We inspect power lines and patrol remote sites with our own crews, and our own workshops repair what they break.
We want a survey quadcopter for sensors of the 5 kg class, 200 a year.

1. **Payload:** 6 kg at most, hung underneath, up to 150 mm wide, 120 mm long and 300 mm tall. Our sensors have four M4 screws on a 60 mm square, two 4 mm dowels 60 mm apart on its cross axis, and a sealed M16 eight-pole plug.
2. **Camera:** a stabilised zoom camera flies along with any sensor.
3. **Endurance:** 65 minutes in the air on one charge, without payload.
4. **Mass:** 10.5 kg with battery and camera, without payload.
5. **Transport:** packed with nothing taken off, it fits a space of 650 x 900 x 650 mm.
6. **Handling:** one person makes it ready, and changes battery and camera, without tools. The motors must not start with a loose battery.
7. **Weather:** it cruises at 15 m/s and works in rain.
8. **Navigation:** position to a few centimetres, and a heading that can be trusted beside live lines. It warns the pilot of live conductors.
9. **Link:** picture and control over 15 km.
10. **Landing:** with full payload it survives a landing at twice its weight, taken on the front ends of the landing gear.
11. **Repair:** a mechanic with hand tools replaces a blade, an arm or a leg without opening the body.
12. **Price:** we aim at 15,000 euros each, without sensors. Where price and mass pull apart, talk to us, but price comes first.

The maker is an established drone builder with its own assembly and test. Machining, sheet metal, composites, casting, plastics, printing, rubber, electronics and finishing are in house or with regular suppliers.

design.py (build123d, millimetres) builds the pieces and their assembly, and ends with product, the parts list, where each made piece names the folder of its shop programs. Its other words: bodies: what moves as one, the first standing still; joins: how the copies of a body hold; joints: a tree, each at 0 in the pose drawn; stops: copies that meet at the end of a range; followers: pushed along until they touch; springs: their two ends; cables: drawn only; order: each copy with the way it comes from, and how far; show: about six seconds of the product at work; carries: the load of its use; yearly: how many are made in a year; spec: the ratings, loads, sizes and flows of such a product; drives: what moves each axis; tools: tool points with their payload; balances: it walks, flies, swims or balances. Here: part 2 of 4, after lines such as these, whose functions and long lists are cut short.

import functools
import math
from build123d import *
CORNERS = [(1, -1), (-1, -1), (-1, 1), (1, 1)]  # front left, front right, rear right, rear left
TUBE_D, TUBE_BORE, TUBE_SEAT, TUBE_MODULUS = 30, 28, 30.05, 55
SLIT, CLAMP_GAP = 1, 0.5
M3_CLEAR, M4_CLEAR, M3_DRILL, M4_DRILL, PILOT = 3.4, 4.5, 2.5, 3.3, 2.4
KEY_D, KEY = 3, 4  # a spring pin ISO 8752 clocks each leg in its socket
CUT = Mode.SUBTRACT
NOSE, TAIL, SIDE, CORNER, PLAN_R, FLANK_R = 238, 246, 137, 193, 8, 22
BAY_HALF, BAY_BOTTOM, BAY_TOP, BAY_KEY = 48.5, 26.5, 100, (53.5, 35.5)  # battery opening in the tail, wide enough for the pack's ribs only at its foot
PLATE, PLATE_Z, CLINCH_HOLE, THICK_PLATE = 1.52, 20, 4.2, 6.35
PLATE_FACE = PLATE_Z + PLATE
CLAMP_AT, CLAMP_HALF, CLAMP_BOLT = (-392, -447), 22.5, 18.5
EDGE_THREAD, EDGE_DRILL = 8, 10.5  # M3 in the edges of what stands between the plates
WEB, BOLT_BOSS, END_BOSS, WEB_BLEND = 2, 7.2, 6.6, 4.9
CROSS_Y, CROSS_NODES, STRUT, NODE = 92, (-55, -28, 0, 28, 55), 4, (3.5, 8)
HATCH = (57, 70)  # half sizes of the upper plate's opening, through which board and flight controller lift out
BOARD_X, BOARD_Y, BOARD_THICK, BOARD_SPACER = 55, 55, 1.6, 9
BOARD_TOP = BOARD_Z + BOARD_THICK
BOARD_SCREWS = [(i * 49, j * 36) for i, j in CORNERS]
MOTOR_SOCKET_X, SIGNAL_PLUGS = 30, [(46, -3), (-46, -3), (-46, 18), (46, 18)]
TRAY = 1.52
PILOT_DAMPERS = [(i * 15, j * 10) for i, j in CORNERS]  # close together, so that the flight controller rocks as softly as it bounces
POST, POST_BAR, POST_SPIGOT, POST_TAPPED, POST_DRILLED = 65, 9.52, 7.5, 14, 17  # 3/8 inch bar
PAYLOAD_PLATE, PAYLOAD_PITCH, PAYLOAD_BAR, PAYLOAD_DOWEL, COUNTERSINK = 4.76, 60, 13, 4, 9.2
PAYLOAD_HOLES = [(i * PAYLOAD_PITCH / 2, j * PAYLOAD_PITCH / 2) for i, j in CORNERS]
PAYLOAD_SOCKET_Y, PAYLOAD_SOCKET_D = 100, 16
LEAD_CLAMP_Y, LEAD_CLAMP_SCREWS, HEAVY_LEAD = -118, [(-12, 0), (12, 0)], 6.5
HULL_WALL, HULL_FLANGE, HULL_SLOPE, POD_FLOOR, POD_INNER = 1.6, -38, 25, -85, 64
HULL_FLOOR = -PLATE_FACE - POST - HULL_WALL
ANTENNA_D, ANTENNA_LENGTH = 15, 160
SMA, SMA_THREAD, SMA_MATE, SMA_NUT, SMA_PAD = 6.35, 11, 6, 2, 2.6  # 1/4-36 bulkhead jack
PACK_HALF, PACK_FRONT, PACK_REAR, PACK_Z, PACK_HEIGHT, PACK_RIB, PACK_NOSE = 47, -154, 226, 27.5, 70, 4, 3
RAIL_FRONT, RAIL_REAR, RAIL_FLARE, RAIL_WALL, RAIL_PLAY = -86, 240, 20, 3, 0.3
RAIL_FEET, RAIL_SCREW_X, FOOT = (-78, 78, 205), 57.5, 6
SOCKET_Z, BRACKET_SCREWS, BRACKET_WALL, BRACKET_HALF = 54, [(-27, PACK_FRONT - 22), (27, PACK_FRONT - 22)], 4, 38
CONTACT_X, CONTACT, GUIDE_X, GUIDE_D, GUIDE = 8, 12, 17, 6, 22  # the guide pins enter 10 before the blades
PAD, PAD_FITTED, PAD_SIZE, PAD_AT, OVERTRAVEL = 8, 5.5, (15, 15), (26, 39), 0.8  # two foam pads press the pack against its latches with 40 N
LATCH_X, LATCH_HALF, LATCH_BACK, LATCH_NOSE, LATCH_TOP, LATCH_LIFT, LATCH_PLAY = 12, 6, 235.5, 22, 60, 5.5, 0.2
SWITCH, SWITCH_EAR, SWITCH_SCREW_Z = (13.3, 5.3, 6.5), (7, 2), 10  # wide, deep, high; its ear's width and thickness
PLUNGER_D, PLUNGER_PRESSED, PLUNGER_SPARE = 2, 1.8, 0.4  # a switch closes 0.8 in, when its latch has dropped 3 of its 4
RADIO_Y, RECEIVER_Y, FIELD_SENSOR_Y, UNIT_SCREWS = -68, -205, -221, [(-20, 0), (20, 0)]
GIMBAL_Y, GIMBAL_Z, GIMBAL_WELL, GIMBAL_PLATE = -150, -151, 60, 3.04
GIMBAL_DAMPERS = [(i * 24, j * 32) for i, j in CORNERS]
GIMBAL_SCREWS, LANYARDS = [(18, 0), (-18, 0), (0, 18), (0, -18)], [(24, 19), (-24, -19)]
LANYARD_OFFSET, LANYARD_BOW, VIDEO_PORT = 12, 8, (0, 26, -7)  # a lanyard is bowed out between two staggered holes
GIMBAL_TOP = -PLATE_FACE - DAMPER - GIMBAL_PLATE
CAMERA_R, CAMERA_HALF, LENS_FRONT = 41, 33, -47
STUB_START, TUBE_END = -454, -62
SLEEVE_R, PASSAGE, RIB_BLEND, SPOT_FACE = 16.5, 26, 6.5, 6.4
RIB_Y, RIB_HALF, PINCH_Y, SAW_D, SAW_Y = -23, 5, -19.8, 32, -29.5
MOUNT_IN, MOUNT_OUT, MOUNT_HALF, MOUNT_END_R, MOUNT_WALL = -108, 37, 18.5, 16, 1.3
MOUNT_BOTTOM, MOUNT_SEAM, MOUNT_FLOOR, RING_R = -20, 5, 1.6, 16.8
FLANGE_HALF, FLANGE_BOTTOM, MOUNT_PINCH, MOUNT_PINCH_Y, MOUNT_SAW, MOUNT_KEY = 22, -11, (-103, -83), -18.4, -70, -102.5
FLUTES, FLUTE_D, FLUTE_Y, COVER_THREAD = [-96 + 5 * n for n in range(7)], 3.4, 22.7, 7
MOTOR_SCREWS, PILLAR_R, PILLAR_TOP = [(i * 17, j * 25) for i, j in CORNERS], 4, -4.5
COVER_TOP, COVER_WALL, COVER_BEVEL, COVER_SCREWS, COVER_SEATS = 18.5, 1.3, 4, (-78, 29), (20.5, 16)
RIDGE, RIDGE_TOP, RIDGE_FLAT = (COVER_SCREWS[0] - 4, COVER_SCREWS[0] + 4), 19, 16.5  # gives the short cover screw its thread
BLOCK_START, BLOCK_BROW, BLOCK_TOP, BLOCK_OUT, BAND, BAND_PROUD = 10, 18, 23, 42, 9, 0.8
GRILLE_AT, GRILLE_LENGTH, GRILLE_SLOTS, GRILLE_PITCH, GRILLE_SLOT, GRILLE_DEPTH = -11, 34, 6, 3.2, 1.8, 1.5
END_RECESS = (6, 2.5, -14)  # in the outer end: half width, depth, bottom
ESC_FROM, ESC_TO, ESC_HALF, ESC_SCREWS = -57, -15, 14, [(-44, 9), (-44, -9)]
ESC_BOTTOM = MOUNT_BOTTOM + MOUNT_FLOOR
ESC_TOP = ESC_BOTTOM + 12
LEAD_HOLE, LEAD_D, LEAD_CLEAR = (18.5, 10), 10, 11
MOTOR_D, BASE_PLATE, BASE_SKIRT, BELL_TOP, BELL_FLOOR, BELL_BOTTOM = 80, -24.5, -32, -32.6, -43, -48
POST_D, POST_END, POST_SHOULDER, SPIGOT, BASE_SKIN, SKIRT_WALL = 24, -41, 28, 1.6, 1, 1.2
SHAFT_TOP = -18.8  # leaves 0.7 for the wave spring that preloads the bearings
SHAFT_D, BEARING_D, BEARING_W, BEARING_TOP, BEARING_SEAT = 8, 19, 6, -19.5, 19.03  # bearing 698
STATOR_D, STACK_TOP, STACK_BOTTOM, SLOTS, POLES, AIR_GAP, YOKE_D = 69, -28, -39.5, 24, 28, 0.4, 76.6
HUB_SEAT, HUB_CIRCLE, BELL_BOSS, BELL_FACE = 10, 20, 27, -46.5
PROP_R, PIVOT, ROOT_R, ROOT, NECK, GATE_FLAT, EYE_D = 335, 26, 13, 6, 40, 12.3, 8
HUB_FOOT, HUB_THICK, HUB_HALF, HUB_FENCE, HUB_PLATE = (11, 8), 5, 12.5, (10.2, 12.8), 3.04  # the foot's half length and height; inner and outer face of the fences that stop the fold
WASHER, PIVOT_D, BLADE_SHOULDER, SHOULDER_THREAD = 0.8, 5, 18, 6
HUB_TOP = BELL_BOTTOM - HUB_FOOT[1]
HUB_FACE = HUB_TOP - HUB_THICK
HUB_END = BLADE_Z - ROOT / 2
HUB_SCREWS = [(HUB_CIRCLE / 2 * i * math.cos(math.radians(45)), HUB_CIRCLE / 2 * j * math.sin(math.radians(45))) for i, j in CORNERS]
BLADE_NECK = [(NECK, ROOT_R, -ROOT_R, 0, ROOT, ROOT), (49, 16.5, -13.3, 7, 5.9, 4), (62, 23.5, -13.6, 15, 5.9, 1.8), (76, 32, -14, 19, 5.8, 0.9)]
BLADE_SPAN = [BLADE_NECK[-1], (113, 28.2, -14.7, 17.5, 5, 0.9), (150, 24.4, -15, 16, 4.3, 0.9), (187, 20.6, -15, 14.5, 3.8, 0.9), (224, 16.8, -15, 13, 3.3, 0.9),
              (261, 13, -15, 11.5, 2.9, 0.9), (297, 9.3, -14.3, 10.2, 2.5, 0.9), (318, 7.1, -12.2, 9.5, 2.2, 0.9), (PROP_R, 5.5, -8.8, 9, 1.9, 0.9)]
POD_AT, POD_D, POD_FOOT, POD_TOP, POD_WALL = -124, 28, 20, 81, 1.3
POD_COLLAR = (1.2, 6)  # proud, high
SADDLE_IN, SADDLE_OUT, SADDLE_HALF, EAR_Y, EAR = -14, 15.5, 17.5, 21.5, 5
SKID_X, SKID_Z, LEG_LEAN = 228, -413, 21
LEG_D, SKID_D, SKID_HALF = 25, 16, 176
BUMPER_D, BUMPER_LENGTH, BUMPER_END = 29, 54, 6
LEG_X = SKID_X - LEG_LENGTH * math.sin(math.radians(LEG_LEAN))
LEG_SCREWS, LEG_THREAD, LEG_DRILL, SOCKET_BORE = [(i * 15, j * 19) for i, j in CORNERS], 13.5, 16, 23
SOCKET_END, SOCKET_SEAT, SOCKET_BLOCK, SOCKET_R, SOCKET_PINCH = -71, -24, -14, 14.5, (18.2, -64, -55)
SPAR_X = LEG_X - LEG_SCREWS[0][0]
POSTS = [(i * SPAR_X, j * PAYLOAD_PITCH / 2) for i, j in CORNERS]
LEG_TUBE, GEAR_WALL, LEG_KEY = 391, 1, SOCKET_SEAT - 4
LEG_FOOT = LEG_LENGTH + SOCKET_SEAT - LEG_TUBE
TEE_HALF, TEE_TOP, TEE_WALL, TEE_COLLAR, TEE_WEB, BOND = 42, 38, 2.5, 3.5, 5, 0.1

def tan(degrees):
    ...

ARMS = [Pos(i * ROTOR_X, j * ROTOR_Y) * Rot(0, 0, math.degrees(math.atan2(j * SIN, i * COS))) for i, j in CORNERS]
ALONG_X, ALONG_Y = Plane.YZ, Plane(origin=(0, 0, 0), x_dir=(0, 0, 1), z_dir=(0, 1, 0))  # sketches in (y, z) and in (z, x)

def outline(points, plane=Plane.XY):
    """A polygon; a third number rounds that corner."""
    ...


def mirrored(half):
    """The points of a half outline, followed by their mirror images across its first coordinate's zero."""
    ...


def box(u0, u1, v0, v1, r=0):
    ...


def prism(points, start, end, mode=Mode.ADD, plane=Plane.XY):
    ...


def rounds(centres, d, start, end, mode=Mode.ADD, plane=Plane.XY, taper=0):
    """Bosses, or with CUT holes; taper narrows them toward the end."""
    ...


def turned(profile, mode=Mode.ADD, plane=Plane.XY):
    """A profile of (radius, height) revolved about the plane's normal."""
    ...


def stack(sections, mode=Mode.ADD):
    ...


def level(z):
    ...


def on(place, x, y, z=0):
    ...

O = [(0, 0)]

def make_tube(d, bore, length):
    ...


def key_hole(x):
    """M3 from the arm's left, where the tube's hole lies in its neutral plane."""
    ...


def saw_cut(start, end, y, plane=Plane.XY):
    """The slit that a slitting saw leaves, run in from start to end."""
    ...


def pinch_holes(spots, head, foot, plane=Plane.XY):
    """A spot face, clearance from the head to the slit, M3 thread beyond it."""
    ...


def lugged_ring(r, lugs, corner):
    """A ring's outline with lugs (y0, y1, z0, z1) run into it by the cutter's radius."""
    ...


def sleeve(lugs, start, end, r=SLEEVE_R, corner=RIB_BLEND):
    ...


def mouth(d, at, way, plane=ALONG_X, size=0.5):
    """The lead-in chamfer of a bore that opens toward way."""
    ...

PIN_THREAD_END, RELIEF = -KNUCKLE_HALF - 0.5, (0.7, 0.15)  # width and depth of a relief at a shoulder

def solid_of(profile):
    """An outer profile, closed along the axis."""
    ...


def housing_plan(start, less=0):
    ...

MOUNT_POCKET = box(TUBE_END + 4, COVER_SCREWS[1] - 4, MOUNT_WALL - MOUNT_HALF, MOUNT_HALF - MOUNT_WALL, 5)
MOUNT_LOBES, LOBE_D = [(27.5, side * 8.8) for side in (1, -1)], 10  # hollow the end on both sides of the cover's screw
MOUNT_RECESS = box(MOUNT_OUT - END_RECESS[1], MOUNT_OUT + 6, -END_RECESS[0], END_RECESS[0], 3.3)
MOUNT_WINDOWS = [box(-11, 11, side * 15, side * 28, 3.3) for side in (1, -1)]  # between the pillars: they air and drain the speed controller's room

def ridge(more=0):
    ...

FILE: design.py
def make_motor_mount():
    bulkhead, run_out = TUBE_END + 2, math.sqrt(RIB_BLEND ** 2 - (RIB_BLEND - FLANGE_HALF + MOUNT_HALF) ** 2)
    with BuildPart() as mount:
        sleeve([(-FLANGE_HALF, FLANGE_HALF, FLANGE_BOTTOM, MOUNT_SEAM)], MOUNT_IN, bulkhead, RING_R)
        prism(ridge(), RIDGE[0], bulkhead, plane=ALONG_X)
        prism(box(RIDGE[1], bulkhead, -RING_R, RING_R), RIDGE_FLAT, RIDGE_TOP, CUT)
        prism(box(bulkhead, bulkhead + run_out, -FLANGE_HALF, FLANGE_HALF), MOUNT_BOTTOM, MOUNT_SEAM)
        rounds([(bulkhead + run_out, side * (MOUNT_HALF + RIB_BLEND)) for side in (1, -1)], 2 * RIB_BLEND, MOUNT_BOTTOM, MOUNT_SEAM, CUT)
        prism(housing_plan(bulkhead), MOUNT_BOTTOM, MOUNT_SEAM)
        with BuildSketch(level(MOUNT_BOTTOM)) as pillars:
            add(outline(housing_plan(bulkhead)))
            with Locations(*[(x, 0) for x, _ in MOTOR_SCREWS[:2]]):
                SlotCenterToCenter(2 * MOTOR_SCREWS[3][1], 2 * PILLAR_R, rotation=90)
            fillet([v for v in pillars.vertices() if v.X > bulkhead + 1 and abs(abs(v.Y) - MOUNT_HALF) < 0.01], 3.3)
        extrude(amount=PILLAR_TOP - MOUNT_BOTTOM)
        prism(MOUNT_POCKET, MOUNT_BOTTOM + MOUNT_FLOOR, MOUNT_SEAM, CUT)
        rounds(MOUNT_LOBES, LOBE_D, MOUNT_BOTTOM + MOUNT_FLOOR, MOUNT_SEAM, CUT)
        prism(MOUNT_RECESS, END_RECESS[2], MOUNT_SEAM, CUT)
        for side, window in zip((1, -1), MOUNT_WINDOWS):
            prism(window, MOUNT_BOTTOM, FLANGE_BOTTOM, CUT)
            rounds([(x, side * FLUTE_Y) for x in FLUTES], FLUTE_D, FLANGE_BOTTOM, MOUNT_SEAM, CUT)
        rounds(O, TUBE_SEAT, MOUNT_IN, TUBE_END, CUT, ALONG_X)
        rounds(O, PASSAGE, MOUNT_IN, bulkhead + 2, CUT, ALONG_X)
        mouth(TUBE_SEAT, MOUNT_IN, -1)
        saw_cut(MOUNT_IN, MOUNT_SAW, SAW_Y)
        pinch_holes([(x, MOUNT_PINCH_Y) for x in MOUNT_PINCH], FLANGE_BOTTOM, MOUNT_SEAM)
        rounds(O, POST_D, MOUNT_BOTTOM, MOUNT_BOTTOM + MOUNT_FLOOR, CUT)
        mouth(POST_D, MOUNT_BOTTOM, -1, Plane.XY, 0.3)
        rounds([LEAD_HOLE], LEAD_D, MOUNT_BOTTOM, MOUNT_BOTTOM + MOUNT_FLOOR, CUT)
        rounds(MOTOR_SCREWS, M3_CLEAR, MOUNT_BOTTOM, PILLAR_TOP, CUT)
        rounds(ESC_SCREWS, M3_CLEAR, MOUNT_BOTTOM, ESC_BOTTOM, CUT)
        key_hole(MOUNT_KEY)
        rounds([(COVER_SCREWS[0], 0)], 3, 0, RIDGE_TOP, CUT)
        rounds([(COVER_SCREWS[1], 0)], 3, MOUNT_SEAM - COVER_THREAD, MOUNT_SEAM, CUT)
        rounds([(COVER_SCREWS[1], 0)], M3_DRILL, MOUNT_SEAM - COVER_THREAD - 3, MOUNT_SEAM, CUT)
    return mount.part


LAMP_X, LAMP_Z, LAMP = 38.5, 13, (12, 7, 3.5)  # its face, its middle; wide, high, deep


def end_block(less=0):
    """The faceted head of the cover, which leans out over the motor; less gives its hollow."""
    rows = ((MOUNT_SEAM, BLOCK_START, MOUNT_OUT, MOUNT_HALF, MOUNT_END_R), (BLOCK_BROW - less / 2, BLOCK_START, BLOCK_OUT, MOUNT_HALF, 9), (BLOCK_TOP - less, BLOCK_START + 3, BLOCK_OUT - 3, MOUNT_HALF - 5, 7))
    half = lambda start, end, side, corner: [(start + less, less - side), (end - corner - less / 2, less - side), (end - less, corner + less / 2 - side)]
    return [outline([*half(*sizes), *[(x, -y) for x, y in half(*sizes)[::-1]]], level(z)) for z, *sizes in rows]


def make_mount_cover():
    with BuildPart() as cover:
        stack([outline(housing_plan(MOUNT_IN, less), level(z)) for z, less in ((MOUNT_SEAM, 0), (COVER_TOP - COVER_BEVEL, 0), (COVER_TOP, COVER_BEVEL))])
        stack(end_block())
        bevel = COVER_TOP - COVER_BEVEL
        prism(mirrored([(MOUNT_HALF + BAND_PROUD, MOUNT_SEAM), (MOUNT_HALF + BAND_PROUD, bevel), (MOUNT_HALF - COVER_BEVEL, COVER_TOP + BAND_PROUD)]), MOUNT_IN, MOUNT_IN + BAND, plane=ALONG_X)
        roof = COVER_TOP - COVER_WALL
        stack([outline(housing_plan(MOUNT_IN + COVER_WALL, less), level(z)) for z, less in ((MOUNT_SEAM, COVER_WALL), (roof - COVER_BEVEL + 0.9, COVER_WALL), (roof, COVER_WALL + COVER_BEVEL - 0.9))], CUT)
        stack(end_block(COVER_WALL + 0.1), CUT)
        prism(box(RIDGE[0] - 1.8, RIDGE[1] + 1.8, -6.5, 6.5, 2), roof, COVER_SEATS[0])
        rounds([(COVER_SCREWS[1], 0)], 8.6, MOUNT_SEAM, BLOCK_TOP - 1)
        with BuildPart():  # the lamp's seat
            stack(end_block(0.5))
            prism(box(LAMP_X - LAMP[2] - 1.2, BLOCK_OUT, -LAMP[0] / 2 - 1.5, LAMP[0] / 2 + 1.5), LAMP_Z - LAMP[1] / 2 - 1.5, LAMP_Z + LAMP[1] / 2 + 1.5, Mode.INTERSECT)
        extrude(ALONG_X.offset(MOUNT_IN) * lugged_ring(RING_R + 0.3, [(-FLANGE_HALF, FLANGE_HALF, FLANGE_BOTTOM, MOUNT_SEAM + 0.2)], RIB_BLEND), TUBE_END + 2.3 - MOUNT_IN, dir=(1, 0, 0), mode=CUT)
        prism(ridge(0.4), RIDGE[0] - 0.3, RIDGE[1] + 0.3, CUT, ALONG_X)
        prism(box(9, 14.5, 10, 15.5), MOUNT_IN, MOUNT_IN + COVER_WALL, CUT, ALONG_X)  # way for the pod's leads
        half, start, end = GRILLE_SLOTS * GRILLE_PITCH / 2, GRILLE_AT - GRILLE_LENGTH / 2, GRILLE_AT + GRILLE_LENGTH / 2
        prism(box(start - 1.2, end + 1.2, -half - 0.5, half + 0.5), roof - GRILLE_DEPTH + 0.3, roof)  # a floor under the grille keeps the rain out
        for n in range(GRILLE_SLOTS):
            y = (n + 0.5) * GRILLE_PITCH - half
            prism(box(start, end, y - GRILLE_SLOT / 2, y + GRILLE_SLOT / 2), COVER_TOP - GRILLE_DEPTH, COVER_TOP, CUT)
        prism(box(-LAMP[0] / 2 - 0.1, LAMP[0] / 2 + 0.1, LAMP_Z - LAMP[1] / 2 - 0.1, LAMP_Z + LAMP[1] / 2 + 0.1), LAMP_X - LAMP[2], BLOCK_OUT, CUT, ALONG_X)
        rounds([(5, LAMP_Z)], 2.6, COVER_SCREWS[1] - 5, MOUNT_OUT, CUT, ALONG_X)
        rounds([(x, 0) for x in COVER_SCREWS], M3_CLEAR, MOUNT_SEAM, BLOCK_TOP, CUT)
        rounds([(COVER_SCREWS[1], 0)], 6.2, COVER_SEATS[1], BLOCK_TOP, CUT)
    return cover.part


XT30, XT60, QS8 = (10.2, 5.2, 9, 5, 12), (15.5, 8.2, 9.5, 7.2, 18), (26, 13, 22, 13, 24)  # power sockets: wide, high, long, pitch of the poles, length of the plug
ESC_INLET = Pos(ESC_TO - XT60[2], 0, ESC_TOP) * Rot(0, 0, 90)
ESC_PORTS = [(-30, -11, ESC_TOP), (-30, 11, ESC_TOP), (-20, 11, ESC_TOP)]  # CAN in, CAN on to the pod, lamp
PHASE_SOCKETS, PHASE_SOCKET = [(y, ESC_BOTTOM + 8) for y in (0.5, 5.7, 10.9)], 7  # 3.5 mm bullets
PORT = 4


def make_speed_controller():
    """Screwed with thermal paste to the mount's floor: the mount and the motor's base, in the rotor's inflow, are its heat sink."""
    with BuildPart() as controller:
        prism(box(ESC_FROM, ESC_TO, -ESC_HALF, ESC_HALF, 2), ESC_BOTTOM, ESC_TOP)
        add(ESC_INLET * make_power_socket(XT60))
        for x, y, z in ESC_PORTS:
            prism(box(x - 3.5, x + 3.5, y - 2, y + 2), z, z + PORT)
        rounds(PHASE_SOCKETS, 4.6, ESC_TO, ESC_TO + PHASE_SOCKET, plane=ALONG_X)
        rounds(ESC_SCREWS, 3, ESC_BOTTOM, ESC_BOTTOM + 5.5, CUT)
    return controller.part


def make_lead_bush():
    with BuildPart() as bush:
        turned([(LEAD_D / 2 - 0.8, 1), (LEAD_D / 2 + 1, 1), (LEAD_D / 2 + 1, 0), (LEAD_D / 2, 0), (LEAD_D / 2, -MOUNT_FLOOR - 0.1), (LEAD_D / 2 + 0.35, -MOUNT_FLOOR - 0.1),
                (LEAD_D / 2 - 0.2, -4), (LEAD_D / 2 - 0.8, -4)])
    return bush.part


def make_lamp():
    with BuildPart() as lamp:
        prism(box(-LAMP[0] / 2, LAMP[0] / 2, LAMP_Z - LAMP[1] / 2, LAMP_Z + LAMP[1] / 2, 1), LAMP_X - LAMP[2], LAMP_X, plane=ALONG_X)
    return lamp.part


# ---------------------------------------------------------------- motors and propellers
POST_R, MOTOR_R, BEARING_LIP, MAGNET_SEAT = POST_D / 2 - 0.03, MOTOR_D / 2, BEARING_D / 2 - 1.5, YOKE_D / 2 + 0.03
BASE_POST = [(POST_R - 0.5, POST_END), (POST_R, POST_END + 0.5), (POST_R, BASE_SKIRT), (MOTOR_R, BASE_SKIRT), (MOTOR_R, MOUNT_BOTTOM - 3)]
BASE_BACK = [(POST_R - 0.5, MOUNT_BOTTOM + SPIGOT), (POST_R, MOUNT_BOTTOM + SPIGOT - 0.5), (POST_R, MOUNT_BOTTOM), (MOTOR_R - 3, MOUNT_BOTTOM), (MOTOR_R, MOUNT_BOTTOM - 3)]
BASE_BORE = [(BEARING_SEAT / 2 + 0.4, POST_END), (BEARING_SEAT / 2, POST_END + 0.4), (BEARING_SEAT / 2, BEARING_TOP), (BEARING_LIP, BEARING_TOP), (BEARING_LIP, MOUNT_BOTTOM + SPIGOT)]
BELL_CUP = [(MAGNET_SEAT + 0.4, BELL_TOP), (MAGNET_SEAT, BELL_TOP - 0.4), (MAGNET_SEAT, STACK_BOTTOM - 0.5), (YOKE_D / 2 - 1.5, STACK_BOTTOM - 0.5), (YOKE_D / 2 - 1.5, BELL_FLOOR)]
BELL_EYE = [(HUB_SEAT / 2 + 0.4, BELL_FLOOR), (HUB_SEAT / 2, BELL_FLOOR - 0.4), (HUB_SEAT / 2, BELL_BOTTOM)]
BELL_RIM = [(BELL_BOSS / 2, BELL_BOTTOM), (BELL_BOSS / 2, BELL_FACE), (MOTOR_R - 2, BELL_FACE), (MOTOR_R, BELL_FACE + 2), (MOTOR_R, BELL_TOP)]
SHAFT_R, COLLAR_R, PRESS_R, HUB_PILOT = SHAFT_D / 2, 5.7, HUB_SEAT / 2 + 0.02, HUB_SEAT / 2 - 0.03
SHAFT_THREAD, SHAFT_DRILL, SHAFT_END = 9, 12, BELL_BOTTOM - 4
SLIDING_R, TIGHT_R, TIGHT_END = SHAFT_R - 0.012, SHAFT_R + 0.004, POST_END + BEARING_W + 1  # the upper bearing slides until the spring has preloaded the pair, and is bonded there; k5 under the lower
SHAFT_JOURNAL = [(SLIDING_R - 0.4, SHAFT_TOP), (SLIDING_R, SHAFT_TOP - 0.4), (SLIDING_R, TIGHT_END), (TIGHT_R, TIGHT_END), (TIGHT_R, POST_END), (COLLAR_R, POST_END), (COLLAR_R, BELL_FLOOR)]
SHAFT_NOSE = [(HUB_PILOT - 0.5, SHAFT_END), (HUB_PILOT, SHAFT_END + 0.5), (HUB_PILOT, BELL_BOTTOM), (PRESS_R, BELL_BOTTOM + 0.3), (PRESS_R, BELL_FLOOR), (COLLAR_R, BELL_FLOOR)]
SPACER_LENGTH = BEARING_TOP - POST_END - 2 * BEARING_W


def sector(r0, r1, half_angle, corner, turn):
    """A window between two spokes."""
    points = [(r0, -half_angle), (r1, -half_angle), (r1 + 2, 0), (r1, half_angle), (r0, half_angle)]
    if half_angle > 30:
        points = [*points[:2], (r1 + 2, -half_angle / 3), (r1 + 2, half_angle / 3), *points[3:], (r0 - 2, 0)]
    return [(r * math.cos(math.radians(a + turn)), r * math.sin(math.radians(a + turn)), corner) for r, a in points]


BASE_POCKETS = [sector(17, 34.5, half_angle, 3.3, turn) for turn, half_angle in ((0, 47), (90, 25), (180, 47), (270, 25))]
BELL_WINDOWS = [sector(15, 34.7, 25, 3.3, 60 * k) for k in range(6)]


def make_motor_base():
    with BuildPart() as base:
        turned([*BASE_POST, *BASE_BACK[-2::-1], *BASE_BORE[::-1]])
        turned(box(POST_SHOULDER / 2, MOTOR_R - SKIRT_WALL, BASE_SKIRT, BASE_PLATE), CUT)
        for pocket in BASE_POCKETS:
            prism(pocket, BASE_PLATE, MOUNT_BOTTOM - BASE_SKIN, CUT)
        rounds([LEAD_HOLE], LEAD_CLEAR, BASE_PLATE, MOUNT_BOTTOM, CUT)
        rounds(MOTOR_SCREWS, 3, BASE_PLATE, MOUNT_BOTTOM, CUT)
    return base.part


def make_motor_bell():
    """With magnets and shaft in, it is balanced to ISO 21940 G6.3 by epoxy putty inside its rim."""
    with BuildPart() as bell:
        turned([*BELL_CUP, *BELL_EYE, *BELL_RIM])
        for window in BELL_WINDOWS:
            prism(window, BELL_BOTTOM, BELL_FLOOR, CUT)
        rounds(HUB_SCREWS, 3, BELL_BOTTOM, BELL_FLOOR, CUT)
    return bell.part


def make_motor_shaft():
    with BuildPart() as shaft:
        turned(solid_of([*SHAFT_JOURNAL, *SHAFT_NOSE[-2::-1]]))
        turned(box(SHAFT_R - RELIEF[1], SHAFT_D, POST_END, POST_END + RELIEF[0]), CUT)
        turned(box(PRESS_R - RELIEF[1], SHAFT_D, BELL_FLOOR - RELIEF[0], BELL_FLOOR), CUT)
        rounds(O, 4, SHAFT_TOP, SHAFT_TOP - SHAFT_THREAD, CUT)
        rounds(O, M4_DRILL, SHAFT_TOP, SHAFT_TOP - SHAFT_DRILL, CUT)
    return shaft.part


SPACER_BORE, SPACER_R = 8.2, BEARING_D / 2 - 0.05


def make_outer_ring():
    with BuildPart() as ring:
        turned([(6, 0), (BEARING_D / 2, 0, 0.3), (BEARING_D / 2, BEARING_W, 0.3), (6, BEARING_W)])
    return ring.part


def make_bearing_spacer():
    with BuildPart() as spacer:
        turned(box(SPACER_BORE, SPACER_R, 0, SPACER_LENGTH))
    return spacer.part


def make_stator():
    with BuildPart() as stator:
        turned([(POST_D / 2, STACK_BOTTOM), (23, STACK_BOTTOM), (23, STACK_TOP), (20, STACK_TOP), (20, BASE_SKIRT), (POST_D / 2, BASE_SKIRT, 0.4)])
        middle, height = (STACK_TOP + STACK_BOTTOM) / 2, STACK_TOP - STACK_BOTTOM
        with BuildPart():
            turned(box(STATOR_D / 2 - 1.5, STATOR_D / 2, STACK_BOTTOM, STACK_TOP))
            with Locations((0, 0, middle)), PolarLocations(STATOR_D / 2, SLOTS, 180 / SLOTS):
                Box(6, 1.8, height, mode=CUT)
        with Locations((0, 0, middle)), PolarLocations(28, SLOTS):
            Box(10.4, 5.6, height + 5)
    return stator.part


def make_magnet_ring():
    with BuildPart() as ring:
        inner = STATOR_D / 2 + AIR_GAP
        turned([(inner, STACK_BOTTOM - 0.5), (YOKE_D / 2, STACK_BOTTOM - 0.5, 0.4), (YOKE_D / 2, STACK_TOP + 0.5), (inner, STACK_TOP + 0.5)])
        with Locations((0, 0, (STACK_TOP + STACK_BOTTOM) / 2)), PolarLocations(inner, POLES):
            Box(4, 1.4, 14, mode=CUT)
    return ring.part


PIVOT_HOLES, PLATE_PIVOT, HEAD_CLEAR = [(PIVOT, 0), (-PIVOT, 0)], PIVOT_D + 0.1, 6


def make_hub():
    inner, outer = HUB_FENCE
    with BuildPart() as hub:
        with BuildSketch(level(HUB_FACE)):
            SlotCenterToCenter(2 * PIVOT, 2 * HUB_HALF)
        extrude(amount=HUB_THICK)
        prism(box(-HUB_FOOT[0], HUB_FOOT[0], -HUB_HALF, HUB_HALF), HUB_TOP, BELL_BOTTOM)
        for side in (1, -1):
            prism(box(side * inner, side * outer, -HUB_HALF, HUB_HALF), HUB_END, HUB_FACE)
        rounds(O, HUB_SEAT, HUB_FACE, BELL_BOTTOM, CUT)
        mouth(HUB_SEAT, BELL_BOTTOM, 1, Plane.XY)
        rounds(HUB_SCREWS, M3_CLEAR, HUB_FACE, BELL_BOTTOM, CUT)
        rounds(PIVOT_HOLES, PIVOT_D, HUB_FACE, HUB_TOP, CUT)
        for x, y in PIVOT_HOLES:
            mouth(PIVOT_D, HUB_TOP, 1, Plane((x, y, 0)), 0.3)
    return hub.part


def make_hub_plate():
    """It floats on the two shoulder screws, whose springs clamp each root with 280 N between two thrust washers: these take the flap moment, the bush only the pull."""
    with BuildPart() as plate:
        with BuildSketch():
            SlotCenterToCenter(2 * PIVOT, 2 * HUB_HALF)
        extrude(amount=HUB_PLATE)
        rounds(HUB_SCREWS, HEAD_CLEAR, 0, HUB_PLATE, CUT)
        rounds(O, HUB_SEAT, 0, HUB_PLATE, CUT)
        rounds(PIVOT_HOLES, PLATE_PIVOT, 0, HUB_PLATE, CUT)
    return plate.part


def blade_edges(row):
    """The middles of a section's leading and trailing edge."""
    r, lead, trail, pitch = row[:4]
    rise = (lead - trail) / 2 * tan(pitch)
    return Vector(r - PIVOT, lead, rise), Vector(r - PIVOT, trail, -rise)


def blade_section(row):
    lead, trail = blade_edges(row)
    thick, land = row[4:]
    camber = 0.035 * (row[1] - row[2]) * min(row[3] / 7, 1) * (thick > land)
    steps = (0, 0.04, 0.14, 0.33, 0.55, 0.78, 1)
    swell = (0, 0.42, 0.82, 1, 0.83, 0.45, 0)
    skins = [[lead + (trail - lead) * t + Vector(0, 0, camber * 4 * t * (1 - t) + side * (land + (thick - land) * s) / 2) for t, s in zip(steps, swell)] for side in (1, -1)]
    upper, lower = (Edge.make_spline(points, parameters=list(steps)) for points in skins)
    return Wire([upper, Edge.make_line(skins[0][-1], skins[1][-1]), lower, Edge.make_line(skins[1][0], skins[0][0])])


@functools.cache
def make_blade_ccw():
    """Blades are paired by their moment about the hub, and each propeller is balanced to 5 g mm by lacquer on the lighter tip."""
    with BuildPart() as blade:
        prism([(NECK - PIVOT, -ROOT_R), (NECK - PIVOT, ROOT_R), (-ROOT_R, ROOT_R, ROOT_R - 0.01), (-ROOT_R, -ROOT_R, ROOT_R - 0.01)], -ROOT / 2, ROOT / 2)
        for rows in (BLADE_NECK, BLADE_SPAN):
            add(Solid.make_loft([blade_section(row) for row in rows]))
        prism(box(-ROOT_R, -GATE_FLAT, -ROOT_R, ROOT_R), -ROOT / 2, ROOT / 2, CUT)  # keeps the gate's stub off the hub
        rounds(O, EYE_D - 0.08, -ROOT / 2, ROOT / 2, CUT)  # for a bronze bush
    return blade.part


def make_blade_cw():
    with BuildPart() as blade:  # two rotors must turn the other way
        add(make_blade_ccw())
        mirror(about=Plane.XZ, mode=Mode.REPLACE)
    return blade.part


# ---------------------------------------------------------------- antenna pods
EAR_SCREWS = [(0, EAR_Y), (0, -EAR_Y)]
POD_LEADS = [(11, 14.2), (12.9, 12.4)]  # y and z of the leads' way along the tube


def make_pod_saddle():
    with BuildPart() as saddle:
        prism(mirrored([(SADDLE_HALF, CLAMP_GAP / 2), (SADDLE_HALF, POD_FOOT - 5), (POD_D / 2, POD_FOOT)]), SADDLE_IN, SADDLE_OUT, plane=ALONG_X)
        prism(box(-6, 6, -EAR_Y - 4.5, EAR_Y + 4.5, 3), CLAMP_GAP / 2, EAR)
        prism([(14, SADDLE_IN + 1), (14, -26), (30, -25), (37, -21, 3), (37, -POD_D / 2 - POD_COLLAR[0] - 0.3), (POD_FOOT, -POD_D / 2 - POD_COLLAR[0] - 0.3), (POD_FOOT, SADDLE_IN + 1)], -5, 5, plane=ALONG_Y)
        rounds(O, POD_D, POD_FOOT - 4, POD_FOOT)
        rounds(O, POD_D - 2 * POD_WALL - 0.4, POD_FOOT, POD_FOOT + 5)
        rounds(O, TUBE_SEAT, -30, 30, CUT, ALONG_X)
        prism(box(-5, 4, 3, 10, 2), 10, POD_FOOT + 5, CUT)
        prism(box(-5, SADDLE_OUT, 5, 14.5), 5, POD_FOOT - 2.5, CUT)
        rounds(EAR_SCREWS, M3_CLEAR, 0, EAR, CUT)
    return saddle.part


def make_pod_strap():
    with BuildPart() as strap:
        rounds(O, 2 * SADDLE_HALF, SADDLE_IN, -SADDLE_IN, plane=ALONG_X)
        prism(box(-6, 6, -EAR_Y - 4.5, EAR_Y + 4.5, 3), -EAR, 0)
        prism(box(-30, 30, -30, 30), -CLAMP_GAP / 2, 30, CUT)
        rounds(O, TUBE_SEAT, -30, 30, CUT, ALONG_X)
        rounds(EAR_SCREWS, M3_CLEAR, -EAR, 0, CUT)
    return strap.part


def make_pod():
    with BuildPart() as pod:
        inner = POD_D / 2 - POD_WALL
        collar, shoulder = POD_D / 2 + POD_COLLAR[0], POD_FOOT + POD_COLLAR[1]
        turned([(inner, POD_FOOT), (collar, POD_FOOT), (collar, shoulder), (POD_D / 2, shoulder + POD_COLLAR[0]), (POD_D / 2, POD_TOP, 2), (0, POD_TOP), (0, POD_TOP - POD_WALL), (inner, POD_TOP - POD_WALL, 1)])
    return pod.part


def make_helix_antenna():
    with BuildPart() as antenna:
        rounds(O, 24, POD_FOOT + 5, POD_FOOT + 11)
        rounds(O, 19, POD_FOOT + 11, POD_TOP - 10)
        rounds(O, 22, POD_TOP - 10, POD_TOP - 6)  # the compass, as far from the arm's leads as it can be
    return antenna.part


# ---------------------------------------------------------------- landing gear: z runs up the leg, y along the skid
SOCKET_SAW = (27, -48)
SOCKET_FACE = Plane(origin=(0, 0, 0), x_dir=(1, 0, -tan(LEG_LEAN)), z_dir=(tan(LEG_LEAN), 0, 1))


def make_leg_socket():
    y, *heights = SOCKET_PINCH
    with BuildPart() as socket:
        waist = lambda s: [(-26, s * 24, 4), (-11, s * 24, 3), (-7, s * 17, 5), (3, s * 17, 5), (7, s * 24, 3), (22, s * 24, 4)]
        prism([*waist(-1), (22, -12, 3), (17, -7, 5), (17, 7, 5), (22, 12, 3), *waist(1)[::-1], (-26, 12, 3), (-17, 7, 5), (-17, -7, 5), (-26, -12, 3)], SOCKET_BLOCK, 12)
        prism(box(-50, 50, -50, 50), 0, 40, CUT, SOCKET_FACE)
        extrude(level(SOCKET_END) * lugged_ring(SOCKET_R, [(-RIB_HALF, RIB_HALF, 5, y + 3.8)], RIB_BLEND), SOCKET_BLOCK - SOCKET_END, dir=(0, 0, 1))
        rounds(O, LEG_D + 0.05, SOCKET_END, SOCKET_SEAT, CUT)
        rounds(O, SOCKET_BORE, SOCKET_END, 20, CUT)
        mouth(LEG_D + 0.05, SOCKET_END, -1, Plane.XY)
        slit = Plane(origin=(0, 0, 0), x_dir=(0, 0, -1), z_dir=(1, 0, 0))
        saw_cut(-SOCKET_END, -SOCKET_SAW[1], SOCKET_SAW[0], slit)
        pinch_holes([(-z, y) for z in heights], RIB_HALF, -RIB_HALF, slit)
        rounds([(0, LEG_KEY)], KEY_D, 0, LEG_D, CUT, ALONG_X)
        rounds(LEG_SCREWS, 4, -LEG_THREAD, 0, CUT, SOCKET_FACE)
        rounds(LEG_SCREWS, M4_DRILL, -LEG_DRILL, 0, CUT, SOCKET_FACE)
    return socket.part


def make_leg_tube():
    """Its foot is notched onto the skid, and its slot takes the socket's pin: the skids stand parallel."""
    with BuildPart() as tube:
        add(make_tube(LEG_D, LEG_D - 2 * GEAR_WALL, LEG_TUBE))
        rounds([(-LEG_FOOT, 0)], SKID_D + 2 * BOND, -LEG_D, LEG_D, CUT, ALONG_Y)
        prism(box(-KEY_D / 2 - 0.02, KEY_D / 2 + 0.02, LEG_TUBE + LEG_KEY - SOCKET_SEAT - KEY_D, LEG_TUBE), 0, LEG_D, CUT, ALONG_X)
    return tube.part


def make_skid_tee():
    """Leg and skid are bonded into it, and to each other, with epoxy."""
    with BuildPart() as tee:
        rounds(O, SKID_D + 2 * TEE_WALL, -TEE_HALF, TEE_HALF, plane=ALONG_Y)
        rounds(O, LEG_D + 2 * TEE_COLLAR, 0, TEE_TOP)
        prism(mirrored([(TEE_HALF - 2, 0), (TEE_HALF - 2, 10), (LEG_D / 2 + 2, TEE_TOP - 2)]), -TEE_WEB, TEE_WEB, plane=ALONG_X)
        rounds(O, SKID_D + 2 * BOND, -TEE_HALF, TEE_HALF, CUT, ALONG_Y)
        rounds(O, LEG_D + 2 * BOND, LEG_FOOT, TEE_TOP, CUT)
        mouth(LEG_D + 2 * BOND, TEE_TOP, 1, Plane.XY)
        for end in (1, -1):
            mouth(SKID_D + 2 * BOND, end * TEE_HALF, end, ALONG_Y)
    return tee.part


def make_bumper():
    with BuildPart() as bumper:
        r, mouth_at = BUMPER_D / 2, BUMPER_END - BUMPER_LENGTH
        turned([(SKID_D / 2 - 0.5, mouth_at), (r - 2, mouth_at, 2), (r, mouth_at + 12, 20), (r, BUMPER_END - 12, 20), (r - 2.5, BUMPER_END, 4), (0, BUMPER_END), (0, 0), (SKID_D / 2 - 0.5, 0)])
    return bumper.part


def make_link_antenna():
    with BuildPart() as antenna:
        r = ANTENNA_D / 2
        turned([(SMA / 2, 0), (r, 0), (r, -55), (r - 1.5, -ANTENNA_LENGTH, 4), (0, -ANTENNA_LENGTH), (0, -SMA_MATE), (SMA / 2, -SMA_MATE)])
    return antenna.part

# ---------------------------------------------------------------- gimbal camera, about the crossing of its axes
SOCKET_DEPTH, GRIP, GRIP_D = 14, 11, 52
PAN_FACE = HULL_FLOOR - GIMBAL_Z - 1 - GRIP


def make_gimbal_socket():
    with BuildPart() as socket:
        rounds(O, 52, -SOCKET_DEPTH, 0)
        x, y, z = VIDEO_PORT
        prism(box(x - 3.5, x + 3.5, y - 1, y + PORT), z - 2.5, z + 2.5)
        rounds(O, 42, -SOCKET_DEPTH, -8, CUT)
        rounds(GIMBAL_SCREWS, 3, -6, 0, CUT)
    return socket.part


def make_gimbal_base():
    top = GIMBAL_TOP - SOCKET_DEPTH - GIMBAL_Z
    with BuildPart() as base:
        turned([(0, top + 5.5), (21, top + 5.5), (21, top), (25, top), (25, PAN_FACE + 25), (21, PAN_FACE + 23), (21, PAN_FACE), (0, PAN_FACE)])
        rounds(O, GRIP_D, PAN_FACE, PAN_FACE + GRIP)  # a fluted grip below the hull locks and frees the camera
        with Locations((0, 0, PAN_FACE + GRIP / 2)), PolarLocations(GRIP_D / 2 + 2.5, 12):
            Cylinder(4, GRIP, mode=CUT)
        rounds(O, 10.1, PAN_FACE, PAN_FACE + 10, CUT)
    return base.part


def make_gimbal_pan_arm():
    with BuildPart() as arm:
        rounds(O, 42, PAN_FACE - 6, PAN_FACE - 0.1)
        rounds(O, 10, PAN_FACE - 1, PAN_FACE + 9.9)
        prism([(0, PAN_FACE - 0.5), (72, PAN_FACE - 0.5, 20), (72, 0), (64, 0), (64, PAN_FACE - 6, 14), (0, PAN_FACE - 6)], -11, 11, plane=ALONG_X)
        rounds(O, 38, 55, 73, plane=ALONG_Y)
        rounds(O, 10.1, 55, 65, CUT, ALONG_Y)
    return arm.part


def make_gimbal_roll_yoke():
    inner, outer = CAMERA_HALF + 0.1, CAMERA_HALF + 7
    with BuildPart() as yoke:
        prism([*mirrored([(outer, 0), (outer, 53, 22)])[::-1], *mirrored([(inner + 1, 0), (inner + 1, 47, 16)])], -9, 9)
        rounds(O, 34, 48, 54.9, plane=ALONG_Y)
        rounds(O, 10, 54, 64.9, plane=ALONG_Y)
        for side in (1, -1):
            rounds(O, 32, side * inner, side * (outer + 1), plane=ALONG_X)
            rounds(O, 10.1, side * inner, side * (inner + 5), CUT, ALONG_X)
    return yoke.part


def make_camera():
    with BuildPart() as camera:
        Sphere(CAMERA_R, rotation=(0, 90, 0))
        prism(box(-50, 50, -50, 50), -CAMERA_HALF, CAMERA_HALF, Mode.INTERSECT, ALONG_X)
        prism(box(-14, 20, -19, 19, 8), LENS_FRONT + 1, -20, plane=ALONG_Y)
        rounds(O, 10, -CAMERA_HALF - 5, CAMERA_HALF + 5, plane=ALONG_X)
    return camera.part


def make_camera_window():
    with BuildPart() as window:
        prism(box(-13.5, 19.5, -18.5, 18.5, 7.5), LENS_FRONT, LENS_FRONT + 1, plane=ALONG_Y)
    return window.part


# ---------------------------------------------------------------- frame
CLAMP_FEET = [on(arm, x, y)[:2] for arm in ARMS for x in CLAMP_AT for y in (-CLAMP_BOLT, CLAMP_BOLT)]
CLAMP_SCREWS, CLAMP_BOLTS = CLAMP_FEET[0::2], CLAMP_FEET[1::2]  # through the upper plate, the second pinches the slit
ROOT_KEYS = [on(arm, CLAMP_AT[1], 0)[:2] for arm in ARMS]  # in the inner clamps, where the stubs are bent least
LEG_BOLTS = [(side * (LEG_X + x), y) for side in (1, -1) for x, y in LEG_SCREWS]
RAIL_SCREWS = [(side * RAIL_SCREW_X, y) for side in (1, -1) for y in RAIL_FEET]
TOOTH_FACE = LATCH_BACK + LATCH_PLAY
LATCH_POST_AT = (0, TOOTH_FACE + THICK_PLATE / 2)
SIDE_ENDS = [(i * SPAR_X, j * CROSS_Y) for i, j in CORNERS]
UPPER_SCREWS = [*CLAMP_SCREWS, *SIDE_ENDS, *[(x, side * CROSS_Y) for side in (1, -1) for x in CROSS_NODES[0::2]]]
LOWER_SCREWS = [*CLAMP_FEET, *SIDE_ENDS, *[(x, side * CROSS_Y) for side in (1, -1) for x in CROSS_NODES[1::2]]]
LANYARD_HOLE, LANYARD_TOPS = 2, [(x, y - math.copysign(LANYARD_OFFSET, y)) for x, y in LANYARDS]
SWITCH_Y = TOOTH_FACE - SWITCH[1] / 2
shifted = lambda points, y: [(u, v + y) for u, v in points]


def rounded(points, r=4):
    return [(x, y, r) for x, y in points]


def frame_plate(nose, tail, windows, holes):
    outer, inner, half = CLAMP_AT[0] + 5, CLAMP_AT[1] + 5, CLAMP_HALF + 1
    quarter = rounded([on(ARMS[3], x, y)[:2] for x, y in ((outer, half), (outer, -half), (inner, -half))] + [(74, 84), (98, 24)], 3)
    prism(mirrored([*nose, *[(x, -y, r) for x, y, r in quarter], *quarter[::-1], *tail]), 0, PLATE)
    for window in windows:
        prism(window, 0, PLATE, CUT)
    for arm in ARMS:
        prism([(*on(arm, x, y)[:2], r) for x, y, r in box(CLAMP_AT[1] + 7, CLAMP_AT[0] - 7, -14, 14, 4)], 0, PLATE, CUT)
    for side in (1, -1):
        prism(box(side * 69, side * 87, -12, 12, 4), 0, PLATE, CUT)
    rounds([LATCH_POST_AT, *holes], M3_CLEAR, 0, PLATE, CUT)
    rounds(LEG_BOLTS + POSTS, M4_CLEAR, 0, PLATE, CUT)


def make_lower_plate():
    with BuildPart() as plate:
        middle = mirrored(rounded([(42, -62), (42, -26), (54, -26), (54, 26), (42, 26), (42, 80)]))
        corners = [rounded([(side * x, y) for x, y in ((32, -196), (70, -172), (44, -150), (32, -150))], 3) for side in (1, -1)]
        windows = [middle, box(-17, 17, -196, -126, 4), box(-40, 40, -112, -100, 4), mirrored(rounded([(46, 104), (37, 146), (5, 220)])), *corners]
        frame_plate([(26, -211, 4)], [(48, 150, 4), (6, 243, 3)], windows, [*LOWER_SCREWS, *BOARD_SCREWS, *shifted(GIMBAL_DAMPERS, GIMBAL_Y), *shifted(UNIT_SCREWS, RADIO_Y), *shifted(UNIT_SCREWS, RECEIVER_Y), *shifted(LEAD_CLAMP_SCREWS, LEAD_CLAMP_Y)])
        rounds(shifted(LANYARD_TOPS, GIMBAL_Y), LANYARD_HOLE, 0, PLATE, CUT)
    return plate.part


def make_upper_plate():
    between, notch = LATCH_X - LATCH_HALF - 0.2, TOOTH_FACE - 0.2
    with BuildPart() as plate:
        windows = [box(-HATCH[0], HATCH[0], -HATCH[1], HATCH[1], 8), mirrored(rounded([(20, -213), (59, -183)], 3)), mirrored(rounded([(38, -104), (38, -144), (52, -162)])),
                   mirrored(rounded([(46, 104), (36, 140), (72, 174), (48, 196), (47, 208), (20, 221)]))]
        holes = [*UPPER_SCREWS, *CLAMP_BOLTS, *ROOT_KEYS, *shifted(UNIT_SCREWS, FIELD_SENSOR_Y)]
        frame_plate([(25, -228, 4)], [(62, 212, 4), (LATCH_X + LATCH_HALF + 2, notch, 4), (between, notch), (between, notch + 7, 2)], windows, holes)
        rounds(RAIL_SCREWS + BRACKET_SCREWS, CLINCH_HOLE, 0, PLATE, CUT)
        for x in (LATCH_X, -LATCH_X):  # for the switches' plungers
            prism(box(x - PLUNGER_D, x + PLUNGER_D, SWITCH_Y - PLUNGER_D, TAIL, 1.5), 0, PLATE, CUT)
    return plate.part


RIB_AT, POST_AT, RIB_END = LEG_SCREWS[3][1], POSTS[3][1], 2 * LEG_SCREWS[3][0]
SIDE_BOLTS, SIDE_TAPS = [(x, side * y) for side in (1, -1) for x, y in ((0, RIB_AT), (0, POST_AT), (RIB_END, RIB_AT))], [(0, CROSS_Y), (0, -CROSS_Y)]
SIDE_EYE = 22
SIDE_WINDOWS = [rounded([(side * y, z) for y, z in corners], 3.3) for side in (1, -1) for corners in (((40, -11), (40, 16), (77, 16)), ((83, 11), (83, -16), (46, -16)))]


def make_side_frame():
    """The web between the plates that takes a leg's bolts and two payload posts; x runs outward."""
    with BuildPart() as frame:
        with BuildSketch(level(-PLATE_Z)) as section:
            Rectangle(WEB, 2 * CROSS_Y)
            for side in (1, -1):
                with Locations((RIB_END / 2, side * RIB_AT)):
                    Rectangle(RIB_END, WEB)
                with Locations((0, side * (RIB_AT + POST_AT) / 2)):
                    SlotCenterToCenter(POST_AT - RIB_AT, BOLT_BOSS, rotation=90)
                with Locations((RIB_END, side * RIB_AT)):
                    Circle(BOLT_BOSS / 2)
            with Locations(*SIDE_TAPS):
                Circle(END_BOSS / 2)
            offset(amount=WEB_BLEND)
            offset(amount=-WEB_BLEND)
        extrude(amount=2 * PLATE_Z)
        rounds(O, SIDE_EYE, -WEB, WEB, CUT, ALONG_X)
        for window in SIDE_WINDOWS:
            prism(window, -WEB, WEB, CUT, ALONG_X)
        rounds(SIDE_BOLTS, M4_CLEAR, -PLATE_Z, PLATE_Z, CUT)
        for end in (1, -1):
            rounds(SIDE_TAPS, 3, end * PLATE_Z, end * (PLATE_Z - EDGE_THREAD), CUT)
            rounds(SIDE_TAPS, M3_DRILL, end * PLATE_Z, end * (PLATE_Z - EDGE_DRILL), CUT)
    return frame.part


EDGEWISE = Plane(origin=(0, 0, THICK_PLATE / 2), x_dir=(1, 0, 0), z_dir=(0, 1, 0))  # for holes in the edge of a plate that is cut lying flat
CROSS_JOINTS = [(x, (-1) ** n) for n, x in enumerate(CROSS_NODES)]  # each node and the plate that it meets


def make_cross_frame():
    """Four struts that carry the legs' moment across the body; the looms pass between them."""
    with BuildPart() as frame:
        for (x0, end), (x1, _) in zip(CROSS_JOINTS, CROSS_JOINTS[1:]):
            half = STRUT / 2 * math.hypot(x1 - x0, 2 * PLATE_Z) / (2 * PLATE_Z)
            prism([(x0 - half, end * PLATE_Z), (x0 + half, end * PLATE_Z), (x1 + half, -end * PLATE_Z), (x1 - half, -end * PLATE_Z)], 0, THICK_PLATE)
        for x, end in CROSS_JOINTS:
            prism(box(x - NODE[0], x + NODE[0], end * PLATE_Z, end * (PLATE_Z - NODE[1])), 0, THICK_PLATE)
            rounds([(x, 0)], 3, end * PLATE_Z, end * (PLATE_Z - NODE[1]), CUT, EDGEWISE)
    return frame.part


def make_root_clamp(seat=TUBE_SEAT):
    """One slit block; the long screw pinches it through the upper plate."""
    with BuildPart() as clamp:
        prism(box(-CLAMP_HALF, CLAMP_HALF, -PLATE_Z, PLATE_Z, 1), 0, THICK_PLATE)
        rounds(O, seat, 0, THICK_PLATE, CUT)
        mouth(seat, THICK_PLATE, 1, Plane.XY, 0.3)
        prism(box(0, CLAMP_HALF, -SLIT / 2, SLIT / 2), 0, THICK_PLATE, CUT)
        rounds([(CLAMP_BOLT, 0)], M3_CLEAR, 0, PLATE_Z, CUT, EDGEWISE)
        rounds([(CLAMP_BOLT, 0)], 3, -PLATE_Z, 0, CUT, EDGEWISE)
        rounds([(-CLAMP_BOLT, 0)], M3_DRILL, -PLATE_Z, PLATE_Z, CUT, EDGEWISE)
        for end in (1, -1):
            rounds([(-CLAMP_BOLT, 0)], 3, end * PLATE_Z, end * (PLATE_Z - EDGE_THREAD), CUT, EDGEWISE)
        rounds(O, 3, 0, PLATE_Z, CUT, EDGEWISE)
    return clamp.part


INLET_PINS = [(pole * QS8[3] / 2, QS8[2] - 4.5 - BOARD_Y) for pole in (1, -1)]
OUTLET_PINS = [(i * MOTOR_SOCKET_X + pole * j * XT60[3] / 2, j * (BOARD_Y - XT60[2] + 1.85)) for i, j in CORNERS for pole in (1, -1)]
PAYLOAD_PINS, INLET_HOLE = [(pole * XT30[3] / 2, BOARD_Y - XT30[2] + 1) for pole in (1, -1)], 4.5


def make_power_board():
    with BuildPart() as board:
        prism(box(-BOARD_X, BOARD_X, -BOARD_Y, BOARD_Y, 3), 0, BOARD_THICK)
        for holes, d in ((BOARD_SCREWS, 3.2), (INLET_PINS, INLET_HOLE), (OUTLET_PINS, 2.7), (PAYLOAD_PINS, 1.9)):
            rounds(holes, d, 0, BOARD_THICK, CUT)
    return board.part


def make_power_socket(size):
    """It lies on the board with its mouth toward +y at the edge."""
    wide, high, long = size[:3]
    with BuildPart() as socket:
        prism(box(0, high, -wide / 2, wide / 2), -long, 0, plane=ALONG_Y)
        prism(plug_key(size), 0, 7, plane=ALONG_Y)
    return socket.part


def plug_key(size, grip=0):
    wide, high, corner = size[0] / 2 - 1 - grip, size[1] - 1, size[1] / 5
    return [(1, -wide), (high, -wide), (high, wide - corner), (high - corner, wide), (1 + corner, wide), (1, wide - corner)]


def make_power_plug(size):
    with BuildPart() as plug:
        prism(box(0, size[1], -size[0] / 2, size[0] / 2), 0, size[4], plane=ALONG_Y)
        prism(plug_key(size, 0.02), 0, 7, CUT, ALONG_Y)
    return plug.part


def make_controller_tray():
    x, y = BOARD_SCREWS[3]
    with BuildPart() as tray:
        half = [(19, -17, 8), (x - 2, -y - 7, 4.5), (x + 7, -y + 2, 4.5), (24, -8, 6), (24, 8, 6), (x + 7, y - 2, 4.5), (x - 2, y + 7, 4.5), (19, 17, 8)]
        prism(mirrored(half), 0, TRAY)
        prism(box(-9, 9, -9, 9, 4), 0, TRAY, CUT)
        rounds(BOARD_SCREWS + PILOT_DAMPERS, M3_CLEAR, 0, TRAY, CUT)
    return tray.part


def make_gimbal_plate():
    x, y = GIMBAL_DAMPERS[3]
    with BuildPart() as plate:
        prism(mirrored([(10, 8 - y, 12), (x + 7, -y - 9, 4), (x + 2, 0, 40), (x + 7, y + 9, 4), (10, y - 8, 12)]), 0, GIMBAL_PLATE)
        rounds(O, 26, 0, GIMBAL_PLATE, CUT)
        rounds(GIMBAL_SCREWS, M3_CLEAR, 0, GIMBAL_PLATE, CUT)
        rounds(GIMBAL_DAMPERS, 3, 0, GIMBAL_PLATE, CUT)
        rounds(LANYARDS, LANYARD_HOLE, 0, GIMBAL_PLATE, CUT)
    return plate.part


PAYLOAD_DOWELS = [(side * PAYLOAD_PITCH / 2, 0) for side in (1, -1)]  # reamed H7: a sensor comes back to the same alignment


def make_payload_plate():
    bar, end = PAYLOAD_BAR / 2, SPAR_X + PAYLOAD_BAR / 2
    outer, inner = PAYLOAD_PITCH / 2 + bar, PAYLOAD_PITCH / 2 - bar
    with BuildPart() as plate:
        prism(mirrored([(end, -outer, 6), (end, -inner, 6), (outer, -inner, 5), (outer, inner, 5), (end, inner, 6), (end, outer, 6)]), 0, PAYLOAD_PLATE)
        prism(box(-inner, inner, -inner, inner, 5), 0, PAYLOAD_PLATE, CUT)
        rounds(POSTS, M4_CLEAR, 0, PAYLOAD_PLATE, CUT)
        rounds(POSTS, COUNTERSINK, 0, (COUNTERSINK - 4) / 2, CUT, taper=45)
        rounds(PAYLOAD_HOLES, 4, 0, PAYLOAD_PLATE, CUT)
        rounds(PAYLOAD_DOWELS, PAYLOAD_DOWEL, 0, PAYLOAD_PLATE, CUT)
    return plate.part


def make_payload_socket():
    with BuildPart() as socket:
        r = PAYLOAD_SOCKET_D / 2
        turned([(0, 12), (r - 1.5, 12), (r - 1.5, 8), (r, 8), (r, 0), (r + 2, 0), (r + 2, -2), (r - 1.5, -2), (r - 1.5, 4), (0, 4)])
    return socket.part


POST_FOOT = [(POST_SPIGOT / 2 - 0.3, -HULL_WALL), (POST_SPIGOT / 2, 0.3 - HULL_WALL), (POST_SPIGOT / 2, 0), (POST_BAR / 2, 0)]


def make_payload_post():
    """Its spigot passes the hull's floor, so that the payload is screwed to metal alone."""
    with BuildPart() as post:
        turned(solid_of([*POST_FOOT, (POST_BAR / 2, POST)]))
        for end, inward in ((-HULL_WALL, 1), (POST, -1)):
            rounds(O, 4, end, end + inward * POST_TAPPED, CUT)
            rounds(O, M4_DRILL, end, end + inward * POST_DRILLED, CUT)
    return post.part


HEAVY_Z = BOARD_TOP + QS8[1] / 2


def make_lead_clamp():
    """The battery's leads are pushed into it, and pull on it instead of their plug."""
    with BuildPart() as clamp:
        prism(mirrored([(15.5, -PLATE_Z), (15.5, -PLATE_Z + 10), (12, HEAVY_Z), (12, HEAVY_Z + 4.5)]), -4, 4, plane=Plane.XZ)
        for x in (QS8[3] / 2, -QS8[3] / 2):
            rounds([(HEAVY_Z, x)], HEAVY_LEAD + 0.1, -4, 4, CUT, ALONG_Y)
            prism(box(x - 2.5, x + 2.5, -4, 4), HEAVY_Z, HEAVY_Z + 5, CUT)
        rounds(LEAD_CLAMP_SCREWS, PILOT, -PLATE_Z, -PLATE_Z + 9, CUT)
    return clamp.part


# ---------------------------------------------------------------- battery bay
def rail_section(y, flare):
    """The channel for a rib of the pack; flared, it is nowhere narrower than the opening in the tail."""
    floor, wall, lip = PACK_Z - 2 * flare, PACK_HALF + PACK_RIB + RAIL_PLAY + 2.2 * flare, PACK_Z + PACK_RIB + 0.5 + 3.5 * flare
    edge, back = PACK_HALF + 0.5 + 1.5 * flare, wall + RAIL_WALL
    return outline([(floor - 2, PACK_HALF - 5), (floor, PACK_HALF - 5), (floor, wall), (lip, wall), (lip, edge), (lip + 2, edge), (lip + 2, back), (PLATE_FACE, back), (PLATE_FACE, wall - 2), (floor - 3, wall - 3)], ALONG_Y.offset(y))


def make_left_battery_rail():
    wall = PACK_HALF + PACK_RIB + RAIL_PLAY
    with BuildPart() as rail:
        stack([rail_section(RAIL_FRONT, 0), rail_section(RAIL_REAR - RAIL_FLARE, 0), rail_section(RAIL_REAR, 1)])
        for y in RAIL_FEET:
            prism(box(PACK_HALF - 2, wall + 1, y - 5, y + 5), PLATE_FACE, PACK_Z - 1)
            prism(box(wall + 1, RAIL_SCREW_X + 4, y - 5, y + 5), PLATE_FACE, PLATE_FACE + FOOT)
        rounds([(RAIL_SCREW_X, y) for y in RAIL_FEET], M3_CLEAR, PLATE_FACE, PLATE_FACE + FOOT, CUT)
        for spot, high in (((CROSS_NODES[-1], CROSS_Y), 2.3), (CLAMP_BOLTS[-1], 3.5)):  # clears the heads of the frame's screws
            rounds([spot], 8, PLATE_FACE, PLATE_FACE + high, CUT)
        rounds(CLAMP_BOLTS[-1:], 4.5, PLATE_FACE, BAY_KEY[1], CUT)  # a key reaches the clamp's bolt
    return rail.part


def make_right_battery_rail():
    with BuildPart() as rail:
        add(make_left_battery_rail())
        mirror(about=Plane.YZ, mode=Mode.REPLACE)
    return rail.part


BLADE_SOCKET = (22, 7, 20, 28)  # half width, half height, depth, half pitch of its screws
BRACKET_FACE = PACK_FRONT - PAD_FITTED
BRACKET_BACK = BRACKET_FACE - BRACKET_WALL
SOCKET_EARS, GUIDES = ([(SOCKET_Z, side * x) for side in (1, -1)] for x in (BLADE_SOCKET[3], GUIDE_X))
CONTACTS = [(-CONTACT_X, CONTACT), (0, CONTACT - 8), (CONTACT_X, CONTACT)]  # the middle tongue carries CAN and meets last: the pack switches on only when the blades are in


def make_socket_bracket():
    half, high = BLADE_SOCKET[:2]
    with BuildPart() as bracket:
        prism(mirrored([(BRACKET_HALF, PLATE_FACE), (BRACKET_HALF, SOCKET_Z + 11, 6)]), -BRACKET_FACE, -BRACKET_BACK, plane=Plane.XZ)
        for x, y in BRACKET_SCREWS:
            prism([(BRACKET_BACK, PLATE_FACE), (y - 5, PLATE_FACE), (y - 5, PLATE_FACE + FOOT), (y + 4, PLATE_FACE + FOOT), (BRACKET_BACK, SOCKET_Z - 9)], x - 5, x + 5, plane=ALONG_X)
        for side in (1, -1):  # the pack's stops
            prism(box(PACK_Z + PACK_NOSE, SOCKET_Z - high, side * (BRACKET_HALF - 3), side * BRACKET_HALF), BRACKET_FACE, PACK_FRONT - OVERTRAVEL, plane=ALONG_Y)
        prism(box(SOCKET_Z - high - 0.2, SOCKET_Z + high + 0.2, -half - 0.2, half + 0.2), BRACKET_BACK, BRACKET_FACE, CUT, ALONG_Y)
        prism(box(PLATE_FACE + 4, SOCKET_Z - 13, -16, 16, 3), BRACKET_BACK, BRACKET_FACE, CUT, ALONG_Y)
        rounds(SOCKET_EARS, M3_CLEAR, BRACKET_BACK, BRACKET_FACE, CUT, ALONG_Y)
        rounds(BRACKET_SCREWS, M3_CLEAR, PLATE_FACE, PLATE_FACE + FOOT, CUT)
    return bracket.part


def make_battery_pad():
    with BuildPart() as pad:
        prism(box(-PAD_SIZE[0] / 2, PAD_SIZE[0] / 2, -PAD_SIZE[1] / 2, PAD_SIZE[1] / 2, 2), 0, PAD)
    return pad.part
